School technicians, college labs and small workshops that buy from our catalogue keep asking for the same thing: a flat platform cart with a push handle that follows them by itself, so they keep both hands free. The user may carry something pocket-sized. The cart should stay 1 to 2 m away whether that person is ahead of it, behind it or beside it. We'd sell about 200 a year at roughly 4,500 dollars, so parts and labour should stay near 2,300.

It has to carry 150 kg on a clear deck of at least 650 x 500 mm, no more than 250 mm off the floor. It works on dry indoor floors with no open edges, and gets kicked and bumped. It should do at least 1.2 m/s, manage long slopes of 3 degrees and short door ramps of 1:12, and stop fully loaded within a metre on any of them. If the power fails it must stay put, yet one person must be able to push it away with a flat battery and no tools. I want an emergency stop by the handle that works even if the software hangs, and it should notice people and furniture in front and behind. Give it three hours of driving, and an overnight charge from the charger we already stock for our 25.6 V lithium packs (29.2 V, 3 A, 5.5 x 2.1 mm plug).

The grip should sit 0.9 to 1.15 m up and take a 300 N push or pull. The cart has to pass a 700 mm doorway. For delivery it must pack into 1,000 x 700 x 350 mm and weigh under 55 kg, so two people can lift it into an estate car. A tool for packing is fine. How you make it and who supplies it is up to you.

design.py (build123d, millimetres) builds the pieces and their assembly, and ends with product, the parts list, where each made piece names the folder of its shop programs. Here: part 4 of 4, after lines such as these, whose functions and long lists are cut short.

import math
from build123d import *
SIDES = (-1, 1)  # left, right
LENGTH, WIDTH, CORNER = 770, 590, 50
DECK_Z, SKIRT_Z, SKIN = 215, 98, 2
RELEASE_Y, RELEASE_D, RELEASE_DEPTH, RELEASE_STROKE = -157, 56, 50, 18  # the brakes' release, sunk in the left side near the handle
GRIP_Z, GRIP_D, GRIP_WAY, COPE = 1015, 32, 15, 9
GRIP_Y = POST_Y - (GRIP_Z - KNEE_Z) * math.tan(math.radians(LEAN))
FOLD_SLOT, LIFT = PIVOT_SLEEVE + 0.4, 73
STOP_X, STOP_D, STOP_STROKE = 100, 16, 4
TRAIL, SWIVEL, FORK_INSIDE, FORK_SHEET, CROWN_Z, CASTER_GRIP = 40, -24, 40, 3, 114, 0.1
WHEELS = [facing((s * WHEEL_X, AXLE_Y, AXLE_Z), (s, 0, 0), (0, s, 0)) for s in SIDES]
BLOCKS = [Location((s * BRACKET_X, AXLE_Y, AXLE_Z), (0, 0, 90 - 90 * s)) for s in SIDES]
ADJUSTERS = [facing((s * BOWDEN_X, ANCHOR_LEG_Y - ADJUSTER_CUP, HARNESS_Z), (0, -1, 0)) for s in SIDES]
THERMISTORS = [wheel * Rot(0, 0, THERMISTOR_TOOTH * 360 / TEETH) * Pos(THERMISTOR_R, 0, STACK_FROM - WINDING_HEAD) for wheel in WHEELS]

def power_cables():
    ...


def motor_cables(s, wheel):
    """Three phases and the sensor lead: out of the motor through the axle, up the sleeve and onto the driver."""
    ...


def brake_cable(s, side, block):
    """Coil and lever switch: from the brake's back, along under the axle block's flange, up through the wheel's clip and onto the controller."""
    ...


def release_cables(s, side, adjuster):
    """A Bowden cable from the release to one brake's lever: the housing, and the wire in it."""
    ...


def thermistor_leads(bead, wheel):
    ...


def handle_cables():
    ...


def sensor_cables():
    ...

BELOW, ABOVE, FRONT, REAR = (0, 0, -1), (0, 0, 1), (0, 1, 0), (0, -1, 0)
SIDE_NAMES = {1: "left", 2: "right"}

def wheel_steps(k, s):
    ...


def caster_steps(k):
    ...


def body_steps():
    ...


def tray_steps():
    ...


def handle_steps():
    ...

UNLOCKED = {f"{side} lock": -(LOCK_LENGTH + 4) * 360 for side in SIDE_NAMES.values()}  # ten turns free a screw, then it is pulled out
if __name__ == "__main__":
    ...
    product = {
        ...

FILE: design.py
        # Gearless hub motors, 0.5 N m an ampere: 12 A rated, 30 A peak. 160 rpm is 1.42 m/s. Fully laden, starting up 3 degrees at 0.5 m/s2 asks 10 N m of each.
        # Their 2 x 16 N m give 376 N, more than the motors' 353. They stop 197 kg from full speed in 0.5 m on the level, 0.65 m down 3 degrees and 0.8 m down 1:12, and close within 0.07 m.
        "drives": [{"joint": f"{side} wheel", "by": [f"Stator-{k}", f"Rotor-{k}"], "rated": 6, "peak": 15, "speed": 960, "brake": True} for k, side in SIDE_NAMES.items()],
        "tools": [{"on": "Deck-1", "at": [0, 0, DECK_Z], "payload_kg": 150}],
        "carries": [{"on": ["Deck-1"], "newtons": 1472}],
        "rolls": {"along": FRONT, "wheels": [[f"{side} wheel", f"Tyre-{k}"] for k, side in SIDE_NAMES.items()] + [[f"{side} caster", f"Caster tread-{k}"] for k, side in SIDE_NAMES.items()]},
        # Rails
        #   25.6 V, 40 A: battery, 40 A fuse, contactor, motor driver; 4 mm2. The charging socket feeds the battery's fused charge port, 29.2 V, 3 A.
        #   25.6 V, 3 A: 5 A fuse, 0.5 mm2 to the controller, its 3 A fuse and the rocker switch (right handle cable); then its converter and the driver's logic,
        #   and through the stop button the contactor's coil, both brakes and the driver's precharge; 1.7 A in all.
        #   25.6 V, 0.5 A: the precharge link. A 2.5 mm2 tail, 35 long, from the driver's plus terminal to the link fuse, then a 0.5 mm2 wire of its own to the controller.
        #   It charges the driver's capacitors through 100 ohms (0.29 A at most) before the contactor closes, and lets the controller see a welded contact.
        #   5 V, 2 A: the controller's converter; scanners, sonars, anchors and display, each lead behind a resettable fuse. 3.3 V, 0.3 A: a regulator on the controller and on each anchor.
        # Loads
        #   Hub motors: one driver channel each, 30 A peak; three 1.5 mm2 phases through the axle, sleeved and clipped from there to the tray.
        #   Hall latches, encoder and thermistor: the driver's 5 V and feedback inputs; an eight-core lead in the same sleeve.
        #   Brakes: 0.62 A each, behind a 1.25 A fuse each, between two switches in series that the controller reads back; a four-core lead each, for the coil and the lever's switch.
        #   Motor driver: logic supply and the controller's CAN bus, by a four-core lead.
        #   Front anchors: CAN, a lead of their own. Display, and from it the grip's anchors: CAN, by the left handle cable. All four antennas stand upright. The grip's are 562 apart;
        #   the tube hides each only within 17 degrees of its axis, toward the far end. Each corner's sees from 40 degrees across the front to 130 degrees down its own side.
        #   At every bearing two or more see a tag 2 m away.
        #   Stop button: right handle cable; one contact cuts the contactor and the brakes' coils without the controller's help, and the controller reads the other.
        #   Charging socket's break contact, and the two lever switches: one loop; open, it blocks the outputs of contactor and brakes.
        #   Mode button: the display's key input; held down, it frees the brakes for pushing. Scanners: a serial port each. Sonars: RS485, one chain at each end.
        # The handle folds with its leads connected. Each is sealed and held in its gland, and gripped where it enters the control box; between them it slides
        # through a grommet, out of a loop in the crossbar that has 135 to give for the 85 needed.
        # The handle's harness is sleeved, and drawn in through the deburred ways, small plugs first, before its grommets close the holes. Bights in the grip let each cap stand 100 out.
        # The leads are cut as drawn. Their bights inside the electronics tray let a tray down to be unplugged; the wheel clips are opened for it. Small plugs are not drawn
        # The rocker's two cores branch off the right handle cable at the stop button
        "cables": power_cables() + [lead for s, wheel, block, bead, side in zip(SIDES, WHEELS, BLOCKS, THERMISTORS, SIDE_NAMES.values())
                                    for lead in motor_cables(s, wheel) + thermistor_leads(bead, wheel) + [brake_cable(s, side, block)]] + handle_cables() + sensor_cables()
        + [lead for s, side, place in zip(SIDES, SIDE_NAMES.values(), ADJUSTERS) for lead in release_cables(s, side, place)],
        "order": body_steps() + [step for k, s in enumerate(SIDES, 1) for step in wheel_steps(k, s) + caster_steps(k)] + handle_steps() + tray_steps(),
        "show": [
            {"move": {"roll": 150, "left swivel": -SWIVEL, "right swivel": -SWIVEL}, "seconds": 1},
            {"move": {"roll": 900}, "seconds": 2},
            {"move": {"roll": 750, "left swivel": 180 - SWIVEL, "right swivel": 180 - SWIVEL}, "seconds": 1},
            {"move": {"roll": 0}, "seconds": 2},
            {"move": {"stop button": STOP_STROKE}, "seconds": 0.3},
            {"move": {"release": RELEASE_STROKE}, "seconds": 0.3},
            {"move": UNLOCKED, "seconds": 0.5},
            {"move": {"handle lift": LIFT}, "seconds": 0.5},
            {"move": {"handle fold": 90}, "seconds": 1},
        ],
        "spec": {"size": [WIDTH, 830, 1031], "grams": 42000, "volts": 25.6, "watts": 300,
                 "loads": [{"on": "Grip-1", "newtons": 300, "way": way, "at": [0, GRIP_Y, GRIP_Z]} for way in (FRONT, REAR)]},
    }
